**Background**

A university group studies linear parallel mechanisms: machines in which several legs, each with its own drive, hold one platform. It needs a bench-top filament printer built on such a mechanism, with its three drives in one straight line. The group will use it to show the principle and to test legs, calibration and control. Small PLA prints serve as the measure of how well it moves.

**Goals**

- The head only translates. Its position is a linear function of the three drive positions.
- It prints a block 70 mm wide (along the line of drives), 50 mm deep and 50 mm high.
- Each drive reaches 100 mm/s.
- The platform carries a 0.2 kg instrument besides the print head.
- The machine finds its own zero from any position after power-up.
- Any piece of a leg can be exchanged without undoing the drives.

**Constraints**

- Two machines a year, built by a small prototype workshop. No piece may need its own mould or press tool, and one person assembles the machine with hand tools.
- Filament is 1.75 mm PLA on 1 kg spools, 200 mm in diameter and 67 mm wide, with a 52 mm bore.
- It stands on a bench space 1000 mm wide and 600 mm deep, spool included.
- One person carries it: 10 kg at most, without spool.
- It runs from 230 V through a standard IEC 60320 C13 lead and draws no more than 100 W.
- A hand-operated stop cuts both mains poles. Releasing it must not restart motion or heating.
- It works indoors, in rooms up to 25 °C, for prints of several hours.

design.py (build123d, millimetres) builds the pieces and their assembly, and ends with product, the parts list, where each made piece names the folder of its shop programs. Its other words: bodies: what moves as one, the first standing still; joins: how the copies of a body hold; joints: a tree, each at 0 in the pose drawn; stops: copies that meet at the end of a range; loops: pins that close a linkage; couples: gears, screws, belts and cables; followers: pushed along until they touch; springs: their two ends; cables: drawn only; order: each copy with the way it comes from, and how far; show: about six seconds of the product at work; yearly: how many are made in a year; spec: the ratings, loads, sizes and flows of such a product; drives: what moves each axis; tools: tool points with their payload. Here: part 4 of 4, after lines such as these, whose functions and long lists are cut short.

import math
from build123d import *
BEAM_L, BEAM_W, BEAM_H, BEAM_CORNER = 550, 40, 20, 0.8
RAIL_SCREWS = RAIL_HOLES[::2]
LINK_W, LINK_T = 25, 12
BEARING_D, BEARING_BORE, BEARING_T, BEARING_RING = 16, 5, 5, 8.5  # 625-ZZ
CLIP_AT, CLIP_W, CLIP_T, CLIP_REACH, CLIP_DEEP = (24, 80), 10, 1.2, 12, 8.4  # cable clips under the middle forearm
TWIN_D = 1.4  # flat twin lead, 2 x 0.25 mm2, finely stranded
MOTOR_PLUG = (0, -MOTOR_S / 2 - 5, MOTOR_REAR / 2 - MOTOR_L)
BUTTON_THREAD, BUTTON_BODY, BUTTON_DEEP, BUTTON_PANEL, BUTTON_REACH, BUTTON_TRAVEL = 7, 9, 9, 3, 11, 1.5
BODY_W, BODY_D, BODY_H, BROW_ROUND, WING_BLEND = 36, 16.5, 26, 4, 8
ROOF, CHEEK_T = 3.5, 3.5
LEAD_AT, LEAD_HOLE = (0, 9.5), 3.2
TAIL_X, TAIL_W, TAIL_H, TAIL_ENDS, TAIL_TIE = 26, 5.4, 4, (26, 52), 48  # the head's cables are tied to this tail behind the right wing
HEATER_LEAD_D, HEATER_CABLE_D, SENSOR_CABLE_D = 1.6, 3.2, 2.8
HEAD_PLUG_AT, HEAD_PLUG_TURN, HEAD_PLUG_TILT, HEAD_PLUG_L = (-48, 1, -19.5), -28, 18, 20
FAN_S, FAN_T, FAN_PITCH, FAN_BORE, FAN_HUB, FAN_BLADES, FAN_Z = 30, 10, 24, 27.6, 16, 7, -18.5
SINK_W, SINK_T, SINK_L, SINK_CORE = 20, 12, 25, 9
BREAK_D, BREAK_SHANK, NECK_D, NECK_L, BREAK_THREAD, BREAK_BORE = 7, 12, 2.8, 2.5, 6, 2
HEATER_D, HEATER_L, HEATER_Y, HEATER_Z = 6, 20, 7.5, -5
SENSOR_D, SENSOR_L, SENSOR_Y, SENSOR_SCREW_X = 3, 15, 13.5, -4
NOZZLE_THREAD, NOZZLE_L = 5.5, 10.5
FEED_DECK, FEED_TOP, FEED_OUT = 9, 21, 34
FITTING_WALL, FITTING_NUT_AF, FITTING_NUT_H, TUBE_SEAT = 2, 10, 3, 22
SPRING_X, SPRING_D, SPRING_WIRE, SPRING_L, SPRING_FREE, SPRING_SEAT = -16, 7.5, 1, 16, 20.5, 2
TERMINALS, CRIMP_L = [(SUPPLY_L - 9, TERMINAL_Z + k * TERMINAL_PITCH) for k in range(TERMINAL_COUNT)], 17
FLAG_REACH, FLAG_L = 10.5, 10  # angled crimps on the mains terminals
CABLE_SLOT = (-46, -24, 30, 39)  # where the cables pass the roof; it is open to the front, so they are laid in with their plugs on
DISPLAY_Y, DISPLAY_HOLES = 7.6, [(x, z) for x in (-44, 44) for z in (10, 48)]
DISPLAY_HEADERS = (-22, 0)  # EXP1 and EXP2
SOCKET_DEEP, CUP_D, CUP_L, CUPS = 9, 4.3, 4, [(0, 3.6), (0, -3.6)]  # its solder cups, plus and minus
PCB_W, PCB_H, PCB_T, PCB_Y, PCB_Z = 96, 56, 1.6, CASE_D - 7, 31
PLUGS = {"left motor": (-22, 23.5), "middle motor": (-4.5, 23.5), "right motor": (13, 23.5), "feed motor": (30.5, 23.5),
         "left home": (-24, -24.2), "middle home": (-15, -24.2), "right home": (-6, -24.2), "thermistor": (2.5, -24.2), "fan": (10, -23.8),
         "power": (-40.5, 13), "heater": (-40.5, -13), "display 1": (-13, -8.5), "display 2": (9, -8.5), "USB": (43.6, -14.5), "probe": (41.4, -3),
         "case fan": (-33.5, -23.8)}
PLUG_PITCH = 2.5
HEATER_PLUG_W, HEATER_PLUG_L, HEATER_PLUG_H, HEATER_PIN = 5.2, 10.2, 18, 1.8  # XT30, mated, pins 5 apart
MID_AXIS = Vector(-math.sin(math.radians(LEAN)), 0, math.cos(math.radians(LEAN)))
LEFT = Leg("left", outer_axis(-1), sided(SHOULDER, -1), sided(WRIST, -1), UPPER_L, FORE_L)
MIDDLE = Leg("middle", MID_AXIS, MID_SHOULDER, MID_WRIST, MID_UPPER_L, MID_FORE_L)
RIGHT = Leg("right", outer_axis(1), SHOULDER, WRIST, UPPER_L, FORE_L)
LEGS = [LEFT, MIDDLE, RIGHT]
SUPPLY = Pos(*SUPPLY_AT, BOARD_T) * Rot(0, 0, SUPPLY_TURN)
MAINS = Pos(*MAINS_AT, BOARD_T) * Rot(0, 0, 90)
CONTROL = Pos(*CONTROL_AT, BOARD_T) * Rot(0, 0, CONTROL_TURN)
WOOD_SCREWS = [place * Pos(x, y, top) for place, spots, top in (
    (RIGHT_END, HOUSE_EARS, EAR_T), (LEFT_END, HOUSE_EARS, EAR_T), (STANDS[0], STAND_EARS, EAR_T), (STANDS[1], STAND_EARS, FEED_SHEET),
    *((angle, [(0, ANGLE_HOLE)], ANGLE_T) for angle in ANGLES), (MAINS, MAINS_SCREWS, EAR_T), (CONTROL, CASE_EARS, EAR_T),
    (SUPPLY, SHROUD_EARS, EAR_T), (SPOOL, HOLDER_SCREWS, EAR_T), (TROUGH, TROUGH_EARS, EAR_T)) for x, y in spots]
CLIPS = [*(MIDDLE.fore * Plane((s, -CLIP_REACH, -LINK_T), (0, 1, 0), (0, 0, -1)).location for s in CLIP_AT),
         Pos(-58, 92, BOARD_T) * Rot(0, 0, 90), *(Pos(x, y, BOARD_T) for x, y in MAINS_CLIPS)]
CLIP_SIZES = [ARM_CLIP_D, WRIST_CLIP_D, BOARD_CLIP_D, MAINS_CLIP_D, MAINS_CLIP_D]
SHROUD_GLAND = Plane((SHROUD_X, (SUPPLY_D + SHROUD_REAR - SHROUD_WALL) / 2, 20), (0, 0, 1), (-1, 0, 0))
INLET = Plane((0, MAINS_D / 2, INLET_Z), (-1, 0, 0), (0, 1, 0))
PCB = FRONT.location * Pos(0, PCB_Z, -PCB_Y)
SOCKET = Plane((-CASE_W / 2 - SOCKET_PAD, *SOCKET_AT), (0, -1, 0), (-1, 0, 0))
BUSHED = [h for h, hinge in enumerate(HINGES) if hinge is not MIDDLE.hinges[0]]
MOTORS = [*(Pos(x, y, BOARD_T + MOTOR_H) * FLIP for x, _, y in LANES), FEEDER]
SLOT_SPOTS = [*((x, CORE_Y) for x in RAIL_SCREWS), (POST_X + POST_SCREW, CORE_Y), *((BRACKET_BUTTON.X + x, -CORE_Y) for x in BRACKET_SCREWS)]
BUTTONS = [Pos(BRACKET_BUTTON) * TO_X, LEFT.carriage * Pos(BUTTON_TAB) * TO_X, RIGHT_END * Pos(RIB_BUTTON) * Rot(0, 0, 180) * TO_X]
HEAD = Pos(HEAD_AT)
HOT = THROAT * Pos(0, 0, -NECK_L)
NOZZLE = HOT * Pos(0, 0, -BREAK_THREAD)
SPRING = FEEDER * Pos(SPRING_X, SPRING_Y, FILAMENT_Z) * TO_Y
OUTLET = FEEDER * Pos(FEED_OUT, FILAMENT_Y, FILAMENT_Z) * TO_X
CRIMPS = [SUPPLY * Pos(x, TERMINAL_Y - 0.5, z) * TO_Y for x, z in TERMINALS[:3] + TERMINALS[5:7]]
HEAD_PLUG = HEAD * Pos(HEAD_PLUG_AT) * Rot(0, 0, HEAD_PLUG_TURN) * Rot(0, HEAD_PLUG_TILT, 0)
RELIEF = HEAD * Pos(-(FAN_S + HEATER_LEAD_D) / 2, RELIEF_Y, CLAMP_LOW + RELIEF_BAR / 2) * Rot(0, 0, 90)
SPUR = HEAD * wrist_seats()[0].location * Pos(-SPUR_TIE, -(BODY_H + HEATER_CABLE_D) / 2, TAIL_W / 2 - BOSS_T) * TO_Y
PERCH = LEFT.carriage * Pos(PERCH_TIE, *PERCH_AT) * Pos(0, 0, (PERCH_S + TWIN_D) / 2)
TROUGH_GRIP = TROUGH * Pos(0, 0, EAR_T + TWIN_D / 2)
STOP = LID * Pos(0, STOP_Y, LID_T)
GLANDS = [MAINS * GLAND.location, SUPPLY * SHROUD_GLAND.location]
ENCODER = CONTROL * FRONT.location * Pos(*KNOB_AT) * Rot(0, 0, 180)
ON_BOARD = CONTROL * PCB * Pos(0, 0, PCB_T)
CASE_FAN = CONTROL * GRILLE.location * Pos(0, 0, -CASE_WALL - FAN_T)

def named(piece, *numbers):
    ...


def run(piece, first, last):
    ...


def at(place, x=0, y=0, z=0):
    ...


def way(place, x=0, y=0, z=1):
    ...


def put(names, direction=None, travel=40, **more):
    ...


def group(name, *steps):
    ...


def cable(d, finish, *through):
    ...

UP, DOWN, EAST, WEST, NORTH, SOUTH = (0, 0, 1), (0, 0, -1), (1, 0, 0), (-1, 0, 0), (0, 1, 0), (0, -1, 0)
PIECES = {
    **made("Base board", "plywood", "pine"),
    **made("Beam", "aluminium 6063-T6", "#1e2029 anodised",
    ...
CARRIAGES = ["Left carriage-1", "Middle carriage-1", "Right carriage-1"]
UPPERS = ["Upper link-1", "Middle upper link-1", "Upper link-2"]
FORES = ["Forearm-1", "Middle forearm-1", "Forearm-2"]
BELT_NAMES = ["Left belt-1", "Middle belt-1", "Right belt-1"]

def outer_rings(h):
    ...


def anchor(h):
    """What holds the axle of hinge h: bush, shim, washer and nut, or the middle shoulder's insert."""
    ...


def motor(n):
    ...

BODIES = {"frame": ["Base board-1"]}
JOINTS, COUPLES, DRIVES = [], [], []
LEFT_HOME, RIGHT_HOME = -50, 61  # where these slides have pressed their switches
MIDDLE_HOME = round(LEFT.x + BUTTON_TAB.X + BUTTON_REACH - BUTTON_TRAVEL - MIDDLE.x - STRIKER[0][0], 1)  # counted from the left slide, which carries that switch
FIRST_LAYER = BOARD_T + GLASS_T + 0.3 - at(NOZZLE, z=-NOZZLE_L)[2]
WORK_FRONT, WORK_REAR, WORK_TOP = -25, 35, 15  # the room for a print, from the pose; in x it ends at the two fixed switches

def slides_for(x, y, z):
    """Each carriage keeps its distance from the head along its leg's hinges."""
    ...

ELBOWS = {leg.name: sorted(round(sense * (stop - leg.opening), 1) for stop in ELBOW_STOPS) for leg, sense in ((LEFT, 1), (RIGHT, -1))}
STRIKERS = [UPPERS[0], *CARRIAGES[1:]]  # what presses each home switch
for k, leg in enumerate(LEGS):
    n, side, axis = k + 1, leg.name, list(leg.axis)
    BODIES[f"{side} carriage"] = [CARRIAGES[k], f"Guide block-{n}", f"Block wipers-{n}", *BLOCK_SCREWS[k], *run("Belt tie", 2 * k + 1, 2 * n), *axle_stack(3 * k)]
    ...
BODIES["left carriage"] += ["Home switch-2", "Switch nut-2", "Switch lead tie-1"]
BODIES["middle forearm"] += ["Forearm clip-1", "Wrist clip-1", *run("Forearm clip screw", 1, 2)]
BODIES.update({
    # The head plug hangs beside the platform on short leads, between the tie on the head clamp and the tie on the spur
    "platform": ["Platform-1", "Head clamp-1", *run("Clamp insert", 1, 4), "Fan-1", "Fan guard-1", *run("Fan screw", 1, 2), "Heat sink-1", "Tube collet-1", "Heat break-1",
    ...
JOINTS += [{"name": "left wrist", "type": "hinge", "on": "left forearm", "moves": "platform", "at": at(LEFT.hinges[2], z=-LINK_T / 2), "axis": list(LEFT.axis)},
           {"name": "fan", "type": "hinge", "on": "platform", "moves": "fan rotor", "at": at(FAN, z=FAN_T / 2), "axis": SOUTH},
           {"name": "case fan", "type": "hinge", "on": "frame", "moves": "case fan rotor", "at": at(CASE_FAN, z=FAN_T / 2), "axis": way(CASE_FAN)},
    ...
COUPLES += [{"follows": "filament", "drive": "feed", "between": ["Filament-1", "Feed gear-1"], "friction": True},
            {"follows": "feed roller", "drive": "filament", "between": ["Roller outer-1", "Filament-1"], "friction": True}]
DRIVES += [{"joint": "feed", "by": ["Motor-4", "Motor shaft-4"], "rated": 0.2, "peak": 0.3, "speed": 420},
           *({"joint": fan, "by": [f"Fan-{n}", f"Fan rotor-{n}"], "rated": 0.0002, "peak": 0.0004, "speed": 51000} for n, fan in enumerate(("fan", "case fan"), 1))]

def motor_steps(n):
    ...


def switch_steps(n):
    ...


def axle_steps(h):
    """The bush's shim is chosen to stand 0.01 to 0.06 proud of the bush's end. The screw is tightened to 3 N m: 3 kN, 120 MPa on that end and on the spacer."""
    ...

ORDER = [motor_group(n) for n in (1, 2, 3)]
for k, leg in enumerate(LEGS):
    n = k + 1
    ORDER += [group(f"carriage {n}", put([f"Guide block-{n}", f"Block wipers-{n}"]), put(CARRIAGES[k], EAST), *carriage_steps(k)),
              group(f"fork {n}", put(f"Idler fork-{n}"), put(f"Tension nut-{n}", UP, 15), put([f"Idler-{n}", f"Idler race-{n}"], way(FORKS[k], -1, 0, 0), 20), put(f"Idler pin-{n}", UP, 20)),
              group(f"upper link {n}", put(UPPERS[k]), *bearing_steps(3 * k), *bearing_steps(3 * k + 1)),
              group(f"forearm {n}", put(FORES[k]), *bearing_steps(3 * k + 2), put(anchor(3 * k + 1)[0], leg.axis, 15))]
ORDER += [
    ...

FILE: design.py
    group("axis", put("Beam-1"), put(run("Slot nut", 1, len(SLOT_SPOTS)), WEST, BEAM_L), put("Rail-1", UP), put(run("Slot screw", 1, len(RAIL_SCREWS)), UP),
          *(put(f"@carriage {n}", EAST, BEAM_L) for n in (1, 2, 3)), put(["Cable post-1", "Switch bracket-1"], UP),
          put(run("Slot screw", len(RAIL_SCREWS) + 1, len(SLOT_SPOTS)), UP), *switch_steps(1),
          put("@right end", EAST), put(run("Beam screw", 1, 2), EAST, 65), *motor_steps(2),
          put("Left bracket-1", WEST), put(run("Beam screw", 3, 4), WEST, 65), *motor_steps(3),
          put("@fork 1", WEST, 50), put("@fork 2", WEST, 50), put("@fork 3", EAST, 50), *(put(name, in_place="threaded") for name in BELT_NAMES[1:]),
          put(run("Belt tie", 3, 6), in_place="tied"), put("End cap-1", EAST), put("End cap-2", WEST),
          put([*run("Cover screw", 1, 3), *named("Tension screw", 1, 3)], EAST, 70), put([*run("Cover screw", 4, 6), "Tension screw-2"], WEST, 25)),
    group("hot end", put(["Heater block-1", "Heat break-1", "Heat sink-1", "Tube collet-1"]), put("Nozzle-1", DOWN), put(["Heater-1", "Thermistor-1"], WEST),
          put(["Set screw-1", "Heater screw-1"], DOWN), put("Heater sock-1", DOWN, 20)),
    group("platform", put("Platform-1"), put(run("Clamp insert", 1, 4), SOUTH, 30), *(put(anchor(3 * k + 2)[0], leg.axis, 15) for k, leg in enumerate(LEGS))),
    group("lever", put("Feeder lever-1"), put(["Roller outer-1", "Roller inner-1"], SOUTH, 15), put(run("Roller shim", 1, 2), SOUTH, 15),
          put("Roller pin-1", DOWN, 15), put("Lever sleeve-1", UP, 15)),
    group("feeder", put("Feeder stand-1"), put(motor(4), DOWN, 70), put("Feed gear-1", UP), put("Gear screw-1", EAST), put("Feeder body-1", UP),
          put(run("Feeder screw", 1, 3), UP), put("@lever", UP), put("Lever washer-1", UP), put("Lever screw-1", UP), put("Feeder spring-1", UP), put("Fitting nut-1", UP),
          put("Tube fitting-1", EAST)),
    group("supply", put(["Supply-1", "Supply works-1"]), put(run("Supply bracket", 1, 2), way(SUPPLY, 0, -1, 0)), put(run("Supply screw", 1, 2), way(SUPPLY, 0, -1, 0)),
          put([*run("Mains crimp terminal", 1, 3), *run("Crimp terminal", 1, 2)], way(SUPPLY, 1, 0, 0)),
          put(run("Terminal screw", 1, 5), way(SUPPLY, 0, 1, 0)), put("Terminal cover-1", way(SUPPLY, 0, 1, 0))),
    group("shroud", put("Terminal shroud-1"), put("Gland-2", way(GLANDS[1])), put("Gland nut-2", way(GLANDS[1], z=-1), 12)),
    group("mains box", put("Mains box-1"), put("Gland-1", NORTH), put("Gland nut-1", SOUTH, 12), put(["Mains inlet-1", "Inlet rocker-1"], WEST),
          put(run("Inlet screw", 1, 2), WEST), put(run("Inlet nut", 1, 2), EAST, 30)),
    group("stop", put("Mains lid-1"), put(["Stop button-1", "Stop head-1"], UP), put("Stop nut-1", DOWN)),
    group("knob", put("Knob-1"), put("Knob nut-1", way(ENCODER, z=-1), 15)),
    group("display", put("Display bezel-1"), put(["Display-1", "Display screen-1", "Encoder shaft-1"], way(CONTROL, 0, 1, 0)),
          put(run("Case screw", 5, 8), way(CONTROL, 0, 1, 0)), put("@knob", way(ENCODER)), put("Knob screw-1", DOWN, 15)),
    group("board", put("Controller board-1"), put([*run("Stepper driver", 1, 4), "Board plug-1"], way(ON_BOARD)), put(run("Driver sink", 1, 4), way(ON_BOARD))),
    group("controller", put("Controller case-1"), put("@board", way(ENCODER), 60), put(run("Case screw", 1, 4), way(ENCODER), 60),
          put(["Fan-2", "Fan rotor-2"], way(ENCODER)), put(run("Case fan screw", 1, 2), way(CASE_FAN)), put(run("Case fan nut", 1, 2), way(CASE_FAN, z=-1), 15),
          put("Power socket-1", way(CONTROL, -1, 0, 0)), put(run("Case screw", 9, 10), way(CONTROL, -1, 0, 0)),
          put("Power plug-1", way(CONTROL, -1, 0, 0))),
    put("Base board-1"), put("@axis", UP), put(["@left drive", "@feeder", "@mains box", "@supply", "@controller", "Spool holder-1", "Lead trough-1"], UP, 120),
    put("@shroud", way(SUPPLY, 1, 0, 0), 45), put(run("Wood screw", 1, len(WOOD_SCREWS)), UP, 130), put("@stop", UP), put(run("Cover screw", 7, 10), UP),
    put(BELT_NAMES[0], in_place="threaded"), put(run("Belt tie", 1, 2), in_place="tied"), put("Glass-1", SOUTH, 60)]
for k, leg in ((0, LEFT), (2, RIGHT)):
    ORDER += [put(f"@upper link {k + 1}", leg.axis), *axle_steps(3 * k), put(f"@forearm {k + 1}", -leg.axis, 8), *axle_steps(3 * k + 1)]
ORDER += [put("@platform", DOWN), *axle_steps(2), *axle_steps(8),
          put("@forearm 2", MID_AXIS), *axle_steps(5), put("@upper link 2", MID_AXIS), *axle_steps(3), *axle_steps(4),
          put("@hot end", path=[[0, 0, -ROOF - 1], [0, -40, 0]]), put(run("Sink screw", 1, 2), SOUTH),
          put("Head clamp-1", SOUTH), put("Relief tie-1", in_place="tied"), put(["Fan-1", "Fan rotor-1"], SOUTH), put("Fan guard-1", SOUTH), put(run("Fan screw", 1, 2), SOUTH),
          put("Head plug-1", SOUTH), put(["Forearm clip-1", "Wrist clip-1"], way(CLIPS[0], 1, 0, 0), 110),
          *(put(screw, path=[list(MID_AXIS * -15), way(CLIPS[0], 110, 0, 0)]) for screw in run("Forearm clip screw", 1, 2)),
          put(["Board clip-1", *run("Mains clip", 1, 2)], UP, 20), put(run("Board clip screw", 1, 3), UP, 20),
          # The leads are plugged in and the drivers' currents set while the controller stands open on the board
          put(["Lead tie-1", "Plug tie-1", "Loom tie-1", *run("Switch lead tie", 1, 2)], in_place="tied"),
          put("@display", path=[way(ENCODER, z=8), [0, 0, 25]]), put(run("Cover screw", 11, 12), UP),
          put("Filament-1", WEST, 70)]


# ---- Cables
def on(body, place, *points):
    return [(body, at(place, *point)) for point in points]


def from_board(plug, lane, pin=0):
    """From a plug on the board, so many pitches off its middle, up through one of the ten lanes of the case's slot."""
    (x, y), slot_x, slot_y = PLUGS[plug], CABLE_SLOT[0] + 2.6 + 4.2 * (lane % 5), CABLE_SLOT[2] + 2.4 + 4.2 * (lane // 5)
    x, z = x + pin * PLUG_PITCH, PCB_Z + y
    face = PCB_Y - PCB_T
    if plug == "heater":
        inside = [(x, face - HEATER_PLUG_H, z), (x + 3, 37, z), (x + 11, 31, z + 4), (slot_x + 3, 31, z + 16), (slot_x, slot_y - 1, 46)]
    elif y > 20:
        inside = [(x, face - 1, z), (x, 50, z), (x, 36, z - 2), ((x + slot_x) / 2, 24, z - 8)]
    else:
        inside = [(x, face - 1, z), (x, 50, z), (x, 38, z + 1), (x + (slot_x - x) / 4, 28, z + 10), (slot_x, slot_y - 2, 44)]
    return on("frame", CONTROL, *inside, (slot_x, slot_y, 57), (slot_x, slot_y, 63), (slot_x, slot_y, 69), (slot_x, slot_y, 74))


def clipped(n, x, z, turn=-1):
    """Through clip n, so far off the middle of its loop."""
    return on("middle forearm" if n < len(CLIP_AT) else "frame", CLIPS[n], *((x, turn * y, CLIP_SIZES[n] / 2 + CLIP_T + z) for y in (-9, -4, 4, 9)))


def to_board(plug, lane, wrist, elbow, pin=0):
    """In a slack bow past the middle wrist, under the forearm, round a slack loop over the controller, and down into the case. wrist, elbow: its place in the clips."""
    x, z = wrist
    bow = on("platform", HEAD, (30 + x, 65, -10 - z), (29 + x, 77, -6 - z)) + on("middle forearm", CLIPS[1], (12 + x, 17, 16 + z), (3 + x, 16, 7 + z))
    x, z = elbow
    loop = [(x + u, v, w - z) for u, v, w in ((21, 60, 112), (27, 95, 114), (33, 130, 114), (37, 160, 111), (40, 176, 103), (43, 175, 90), (45, 161, 87), (45, 145, 96))]
    return [*bow, *clipped(1, *wrist), *clipped(0, *elbow), *loop,
            *on("frame", CONTROL, (CABLE_SLOT[0] + 2 + 4.2 * (lane % 5) + pin, 45, 85)), *from_board(plug, lane, pin)[::-1]]


def leads(d, colours, plug, lane, *through):
    """Loose wires, one from each pin of a plug, side by side along one way."""
    wires = []
    for k, (colour, corner) in enumerate(zip(colours, (Vector(1, 1, 1), Vector(-1, 1, -1), Vector(1, -1, -1), Vector(-1, -1, 1)))):
        pin, *points = cable(d, colour, *from_board(plug, lane, k - (len(colours) - 1) / 2), *through)["through"]
        wires.append(cable(d, f"{colour} rubber", pin, *((body, list(Vector(point) + corner * d / 2)) for body, point in points)))
    return wires


def loom(lane):
    """The loop from the controller's top down to the board."""
    x, y = 2.6 * (lane % 2), 3 * lane
    return [(14 - x, 122 + y, 116 - x), (-15, 130 + y, 127 - 2 * x), (-33 + x, 130 + y, 108 - x), (-37 + x, 130 + y, 76), (-40 + x, 126 + y, 36)]


def to_left(lane):
    z = 2.7 * lane
    return [(-38, 104, 21), *clipped(2, *((-1.3, 0), (1.3, 0), (-0.5, 1.5))[lane], 1), (-82, 83, 23 + z / 2),
            (-100, 77, 29 + z), (-143, 72, 27 + z), (-195, 66, 33 + z), (-228, 62, 40 + z), (-258, 56, 47 + z)]


def to_right(lane):
    y = 3 * lane
    return [(-28 + y, 104, 20), (10, 70 + y, 18), (120, 55 + y, 17.5), (180, 57 + y, 17.5), (215, 60 + y, 19)]


def motor_plug(k):
    x, y, z = MOTOR_PLUG
    return on("frame", MOTORS[k], (x, y - 9, z), (x, y, z))


def switch_tabs(k, body="frame"):
    return on(body, BUTTONS[k], (0, 0, -22), (0, 0, -BUTTON_PANEL - BUTTON_DEEP - 2))


def carriage_lead(side, colour):
    """One core of the flat twin lead to the switch on the left carriage. Between its two ties it bends only the flat way, in an upright loop that rolls along the trough."""
    y, r = side * TWIN_D / 2, (PERCH.position.Z - TROUGH_GRIP.position.Z) / 2
    loop = [(LOOP_AT + r * math.sin(k * math.pi / 4), y, r - r * math.cos(k * math.pi / 4)) for k in range(5)]
    fixed = [(u, v + y, w + y) for u, v, w in (*loom(5), (-38, 106, 19))]
    return cable(TWIN_D, colour, *from_board("middle home", 5, side / 2), *fixed, *clipped(2, y, -1.9, 1), (-84, 82 - y, 17), (-108, 78 - y, 17),
                 *on("frame", TROUGH_GRIP, (-17 + y, 11, -1), *((x, y, 0) for x in (-7, -2, 2, 10, LOOP_AT - 10)), *loop),
                 *on("left carriage", PERCH, *((x, y, 0) for x in (9, 2, -2, -6))), *on("left carriage", LEFT.carriage, (-11 - y, 41, 0), (-16 - y, 31, 6), (-16 - y, 21, 9)),
                 *on("left carriage", BUTTONS[1], (-2 * side, 0, -22), (-2 * side, 0, -BUTTON_PANEL - BUTTON_DEEP - 2)))


def heater_lead(side):
    """From the cartridge to the tie on the head clamp it never moves; only the length beyond the tie bends with the plug."""
    z = side * (HEATER_LEAD_D + 0.2) / 2
    return cable(HEATER_LEAD_D, "white ptfe", *on("platform", HOT, (-HEATER_L / 2, HEATER_Y, HEATER_Z + z), (-16, HEATER_Y, HEATER_Z + 1 + z), (-20, 4, 2 + z)),
                 *on("platform", RELIEF, (5, 0.3, z), (1.5, 0, z), (-1.5, 0, z)), *on("platform", HEAD, (-20, -15, z - 22), (-29, -14, z - 24), (-40, -4, z - 23)),
                 *on("platform", HEAD_PLUG, (0, 0, 2 * z)))


def mains_way(y=0, z=0):
    """From the gland of the mains box, through two clips, under the left belt and behind the supply, to the gland of the shroud."""
    steps = (-8, 0, 10, 20, 28)
    return [*on("frame", GLANDS[0], *((y, z, s) for s in steps)), *clipped(3, -y, z, 1), (-360 - y, 5, 19 + z), *clipped(4, -y, z, 1),
            *on("frame", SUPPLY, (-50, 64 + y, 4 + z), (10, 58 + y, 4 + z), (55, 56 + y, 3.6 + z), (105, 58 + y, 7 + z)),
            *on("frame", GLANDS[1], *((z, y, s) for s in steps[::-1]))]


def mains_core(k):
    """Inside the sheath, then under the shroud to terminal k."""
    y, z, high = 1.3 * math.cos((k - 1) * 2 * math.pi / 3), 1.3 * math.sin((k - 1) * 2 * math.pi / 3), TERMINALS[k][1]
    return [*mains_way(y, z), *on("frame", GLANDS[1], (z, y, -15)), *on("frame", SUPPLY, (202, 54, (high + SHROUD_GLAND.origin.Z) / 2)),
            *on("frame", CRIMPS[k], (FLAG_REACH, 0, FLAG_L + 14), (FLAG_REACH, 0, FLAG_L))]


def tied(x, z):
    """Along the platform's tail and through its tie, so far off the tail's middle."""
    return on("platform", HEAD, *((TAIL_X + x, TAIL_TIE + y, (TAIL_H - BODY_H) / 2 + z) for y in (-6, -2, 2, 6)))


def fan_lead(side, colour):
    x = 0.6 * side
    hole_x, hole_y = LEAD_AT[0] + x, LEAD_AT[1]
    return cable(1.1, colour, *on("platform", HEAD, (x - 7, -16, -3.5), (3 * x - 10, -16, 3), (2 * x - 12, -14, 13), (x - 10, -8, 19), (x - 4, 2, 17), (hole_x, 8, 13),
                                  (hole_x, hole_y, 8), (hole_x, hole_y, 2), (hole_x, hole_y, -6), (hole_x + 1, 12, -11), (hole_x + 5, 20, -14), (x + 19, 31, -15)),
                 *tied(2, x - 3.3), *to_board("fan", 7, (2.1 * side, -0.2), (0.7, 2.7 * side), side / 2))


SPLICE = [(-17, 148, 115), (-24, 148, 106), (-31, 148, 96)]  # a taped joint, where the right switch's leads are lengthened
LOOP_AT = 38  # the rolling loop's middle, from the trough's tie; it goes half as far as the carriage
SLEEVE, COILS, INLET_TABS = "black rubber", ("red", "blue", "green", "black"), MAINS * INLET.location
CABLES = [
    # Motors, 4 x 0.33 mm2
    *leads(1.2, COILS, "left motor", 0, *loom(0), *to_left(0), (-310, 72, 68), (-378, 87, 90), *motor_plug(0)),
    *leads(1.2, COILS, "middle motor", 1, *loom(1), *to_right(0), (249, 63, 30), (267, 63, 54), (283, 63, 73), (301, 65, 81), *motor_plug(1)),
    *leads(1.2, COILS, "right motor", 2, *loom(2), *to_left(1), (-288, 52, 72), (-309, 34, 88), *motor_plug(2)),
    *leads(1.2, COILS, "feed motor", 3, *loom(3), (-50, 150, 19), (-72, 176, 18), (-84, 206, 18), (-105, 213, 18), (-140, 194, 18), (-185, 164, 18), (-235, 143, 18), (-268, 138, 20), *motor_plug(3)),
    # Home switches, two leads each
    *leads(1.1, ("red", "black"), "left home", 4, *loom(4), *to_left(2)[:-2], (-224, 60, 44), (-232, 42, 56), (-230, 26, 66), (-237, 19.5, 68), (-244, 19, 68), (-258, 19, 68), (-269, 6, 70), *switch_tabs(0)),
    carriage_lead(-1, SLEEVE), carriage_lead(1, "white rubber"),
    *leads(1.1, ("red", "black"), "right home", 6, (18, 142, 111), (-1, 148, 122), *SPLICE, (-47, 148, 72), (-52, 146, 48), (-44, 130, 27), *to_right(1),
           (262, 67, 22), (281, 64, 44), (282, 50, 53), (281, 39, 52), *switch_tabs(2)),
    cable(6, SLEEVE, *SPLICE),
    # Head: heater leads to the inline plug, thermistor cable, fan leads
    heater_lead(-1), heater_lead(1),
    cable(HEATER_CABLE_D, SLEEVE, *on("platform", HEAD_PLUG, (-HEAD_PLUG_L, 0, 0)), *on("platform", HEAD, (-73, 19, -11), (-72, 35, -13), (-59, 47, -14.5)),
          *on("platform", SPUR, *((x, 0, 0) for x in (-7, -2, 2, 7))), *on("platform", HEAD, (-24, 30, -16), (-4, 28, -18), (15, 31, -18)), *tied(-1, -3.6),
          *to_board("heater", 8, (0, 1.4), (-1.3, 1.4))),
    cable(SENSOR_CABLE_D, "#55555c rubber", *on("platform", HOT, (-HEATER_L / 2, SENSOR_Y, HEATER_Z)),
          *on("platform", HEAD, (-20, 11, -30), (-24, 3, -18), (-23, 2, 3), (-14, 3, 17), (2, 14, 21), (12, 24, 14), (14.5, 28, 2), (18, 34, -6.5)), *tied(-1, 3.5),
          *to_board("thermistor", 9, (0, -1.6), (-1.4, -1.5))),
    fan_lead(-1, "red rubber"), fan_lead(1, SLEEVE),
    # Case fan
    *(cable(1, colour, *on("frame", CASE_FAN, (-FAN_S / 2, 0.6 * side, 2), (-FAN_S / 2 - 8, 0.6 * side, 1)),
            *on("frame", CONTROL, (30, 39 - side, 5), (0, 40 - side, 3), (-26, 41 - side, 3.5)),
            *on("frame", ON_BOARD, *((PLUGS["case fan"][0] - side * PLUG_PITCH / 2, PLUGS["case fan"][1], z) for z in (14, 1))))
      for side, colour in ((1, "red rubber"), (-1, SLEEVE))),
    # Two display ribbons, 10 cores each, drawn by their thickness only
    *(cable(1, "grey rubber", *on("frame", CONTROL * PCB, (*PLUGS[plug], PCB_T + 1), (*PLUGS[plug], 12)), *on("frame", CONTROL, (x, 23, 22), (x, DISPLAY_Y + 10, 22)))
      for plug, x in zip(("display 1", "display 2"), DISPLAY_HEADERS)),
    # 12 V, 1.5 mm2: supply to plug, and socket to board
    cable(2.2, "white rubber", *on("frame", CRIMPS[3], (CRIMP_L, 0, 0.5)), (-48, 128, 64), (-41, 116, 44), (-30, 108, 50), (-26, 108, 82), (-12, 111, 86),
          *on("frame", CONTROL * SOCKET.location, (-1, 41, 13.5), (-1, 31, 13.5))),
    cable(2.2, SLEEVE, *on("frame", CRIMPS[4], (CRIMP_L, 0, 0.5)), (-42, 124, 82), (-48, 121, 50), (-36, 121, 28), (-18, 121, 42), (-20, 119, 74), (-10, 117, 84),
          *on("frame", CONTROL * SOCKET.location, (1, 41, 13.5), (1, 31, 13.5))),
    *(cable(1.8, colour, *on("frame", CONTROL * SOCKET.location, (0, z, -SOCKET_DEEP - CUP_L), (-1, z + 2, -18), (-5, z + 9, -21 + z / 3)),
            *on("frame", ON_BOARD, *((PLUGS["power"][0] + x, PLUGS["power"][1] + math.copysign(2, z) - x, high) for x, high in ((2, 23), (0, 16), (0, 1)))))
      for (_, z), colour in zip(CUPS, ("red rubber", SLEEVE))),
    # Mains, 3 x 0.75 mm2: inlet to stop button, stop button to supply, earth, and their sheath between the glands
    *(cable(2, colour, *on("frame", INLET_TABS, (tab, 0, -30), (tab - 2, -7, -38)), *on("frame", STOP, (x - 1, 8, -42), (x, 4, -33)))
      for tab, x, colour in ((18, -4, "brown rubber"), (8, 4, "blue rubber"))),
    *(cable(2, colour, *on("frame", STOP, (x, -4, -33), (x + 2, -2, -43), (x / 2 + 11, 9, -47)), *mains_core(k)) for k, x, colour in ((0, -4, "brown rubber"), (1, 4, "blue rubber"))),
    cable(2, "green and yellow rubber", *on("frame", INLET_TABS, (-14, 0, -30), (-11, -4, -37), (-15, -12, -40)), *mains_core(2)),
    cable(6.2, "grey rubber", *mains_way()),
    # PTFE filament tube 4 x 2, from its seat in the feeder to the heat break. The forearm's clip grips it between two free arcs:
    # 515 mm from the feeder, of which the room's far corner needs 440, and one over the head
    cable(4, "clear", *on("frame", OUTLET, *((0, 0, z) for z in (TUBE_SEAT - FEED_OUT, 0, 10, 17, 24))), (-185, 194, 69), (-135, 228, 62), (-80, 267, 58), (-25, 273, 64),
          (20, 243, 81), (36, 195, 104), (33, 145, 117), (28, 90, 118), *clipped(0, 1.5, 0, 1),
          *on("platform", HEAD, (15, 120, 7), (19, 90, 26), (12, 60, 46), (5, 30, 50), (1, 8, 35), *((0, 0, z) for z in (12, 6, 0, -6, BREAK_SHANK - SINK_L)))),
]


def head_to(x, y, z, fed, seconds):
    """fed counts quarter turns of the feed gear."""
    slides = {f"{leg.name} slide": slide for leg, slide in zip(LEGS, slides_for(x, y, z))}
    return {"move": {**slides, "feed": 90 * fed, "fan": 720 * fed, "case fan": 720 * fed}, "seconds": seconds}


# Homing takes one switch at a time, from any pose, after the middle slide has lifted the nozzle a little. All three slides run left together, which
# bends no leg, to the left switch, then together to the right one. Now y is known and is set to HOME_Y, and the middle slide alone lifts the head to its switch.
# Levelling: the nozzle is jogged onto a feeler at 5 x 5 points of the glass, or touches them with a clip-on probe. The controller adds this mesh to z,
# which takes out the glass's tilt and the legs' sag together.
HOME_Y, LAYER_LEFT, LAYER_RIGHT = 15, -20, 30
HOME_Z = (MIDDLE_HOME + slides_for(0, HOME_Y, 0)[0]) * MID_AXIS.X / MID_AXIS.Z
HOMING = [head_to(LEFT_HOME, 0, 0, 0, 0.6), head_to(RIGHT_HOME, 0, 0, 0, 1.2), head_to(LAYER_RIGHT, HOME_Y, 0, 0, 0.5), head_to(LAYER_RIGHT, HOME_Y, HOME_Z, 0, 0.5)]
PRINTING = [head_to(LAYER_RIGHT, WORK_REAR, FIRST_LAYER, 0, 1), head_to(LAYER_LEFT, WORK_REAR, FIRST_LAYER, 1, 0.6), head_to(LAYER_LEFT, WORK_FRONT, FIRST_LAYER, 2, 0.7),
            head_to(LAYER_RIGHT, WORK_FRONT, FIRST_LAYER, 3, 0.6), head_to(LAYER_RIGHT, WORK_REAR, FIRST_LAYER, 4, 0.7), head_to(0, 0, WORK_TOP, 4, 1), head_to(0, 0, 0, 4, 0.3)]

product = {
    "name": "Colinear Tripteron filament printer",
    "yearly": 2,
    "pieces": PIECES,
    "bodies": BODIES,
    # Besides their press, the hinge screws hold the bearings against their shoulders, and the tunnels shut the idler pins in
    "joins": [*([ring_name, (UPPERS, UPPERS, FORES)[h % 3][h // 3], "press"] for h in range(9) for ring_name in outer_rings(h)),
              *([f"Idler pin-{n}", f"Idler fork-{n}", "press"] for n in (1, 2, 3)),
              *([f"Belt tie-{n + 1}", CARRIAGES[n // 2], "tie"] for n in range(6)),
              *([anchor(h)[0], (CARRIAGES[h // 3], FORES[h // 3], "Platform-1")[h % 3], "press"] for h in BUSHED),
              *([part, "Controller board-1", "solder"] for part in (*run("Stepper driver", 1, 4), "Board plug-1")),
              *([f"Driver sink-{n}", f"Stepper driver-{n}", "glue"] for n in (1, 2, 3, 4)),
              ["Relief tie-1", "Head clamp-1", "tie"], ["Plug tie-1", "Platform-1", "tie"],
              ["Switch lead tie-1", "Left carriage-1", "tie"], ["Switch lead tie-2", "Lead trough-1", "tie"],
              ["Lead tie-1", "Platform-1", "tie"], ["Loom tie-1", "Controller case-1", "tie"], ["Heater sock-1", "Heater block-1", "snap"],
              # The knurled inserts are melted in
              *([insert, "Platform-1", "press"] for insert in run("Clamp insert", 1, 4)),
              ["Power plug-1", "Power socket-1", "press"],  # held by its contact springs, and pulled out by hand
              ["Glass-1", "Base board-1", "glue"]],  # on double-sided tape at its corners
    "joints": JOINTS,
    "stops": [{"joint": f"{side} elbow", "at": end, "between": [f"Upper link-{n}", f"Forearm-{n}"]} for n, side in enumerate(ELBOWS, 1) for end in ELBOWS[side]],
    "loops": [{"between": [f"{leg.name} forearm", "platform"], "at": at(leg.hinges[2], z=z), "axis": list(leg.axis)}
              for leg in (MIDDLE, RIGHT) for z in (-BEARING_T / 2, BEARING_T / 2 - LINK_T)],  # one for each bearing
    "couples": COUPLES,
    "followers": [{"joint": f"{leg.name} home", "between": [f"Switch plunger-{k + 1}", STRIKERS[k]], "toward": -1} for k, leg in enumerate(LEGS)],
    "drives": DRIVES,
    "tools": [{"on": "Nozzle-1", "at": at(NOZZLE, z=-NOZZLE_L), "payload_kg": 0.2}],
    "springs": [{"copy": "Feeder spring-1", "from": ["frame", at(SPRING, z=SPRING_L)], "to": ["feeder lever", at(SPRING)]}],
    # Mains 230 V, 1.3 A: inlet with fuse and switch > both poles of the stop button > supply L and N; earth goes straight to the supply's case.
    # 12 V, 20 A from the supply > XT60 plug > 7 A fuse on the controller board. The stop button cuts it, and with it motors, heater and processor:
    # USB feeds nothing, so after a stop the processor starts anew, unhomed, with drivers and heater off.
    #   Left, middle, right and feed motor: one DRV8825 each, set to 1.5 A peak a phase, and four leads each. Each driver's fault line stops the print.
    #   Case fan (0.07 A, always on, two leads): 3.5 m3/h carry 6 W out with a rise of 5 K; 1.4 W and 40 K/W under a blown sink put a driver at 90 C.
    #   Heater (3.3 A, switched by Q1) and fan (0.07 A, always on): the 2-core head cable and the fan's two leads.
    #   Heater cut-out: Q2, in series, which a comparator opens over 280 C or on a broken thermistor lead, whatever Q1 and the processor do.
    # 5 V, 0.5 A from a step-down converter on the board: display, its lights and card reader (two ribbons).
    # 3.3 V, 0.25 A from a regulator on the 5 V: processor, thermistor (2-core cable), three home switches (two leads each), the socket for a probe.
    "cables": CABLES,
    "order": ORDER,
    "show": HOMING + PRINTING,
    # 3.5 W come up the heat break's neck; 43 cm2 of fins in the fan's air hold the heat sink under 50 C
    "spec": {"grams": 7400, "volts": 230, "watts": 100,
             "hot": {"Heater-1": 230, "Heater block-1": 230, "Heater sock-1": 230, "Heat sink-1": 50, "Tube collet-1": 50}},
}
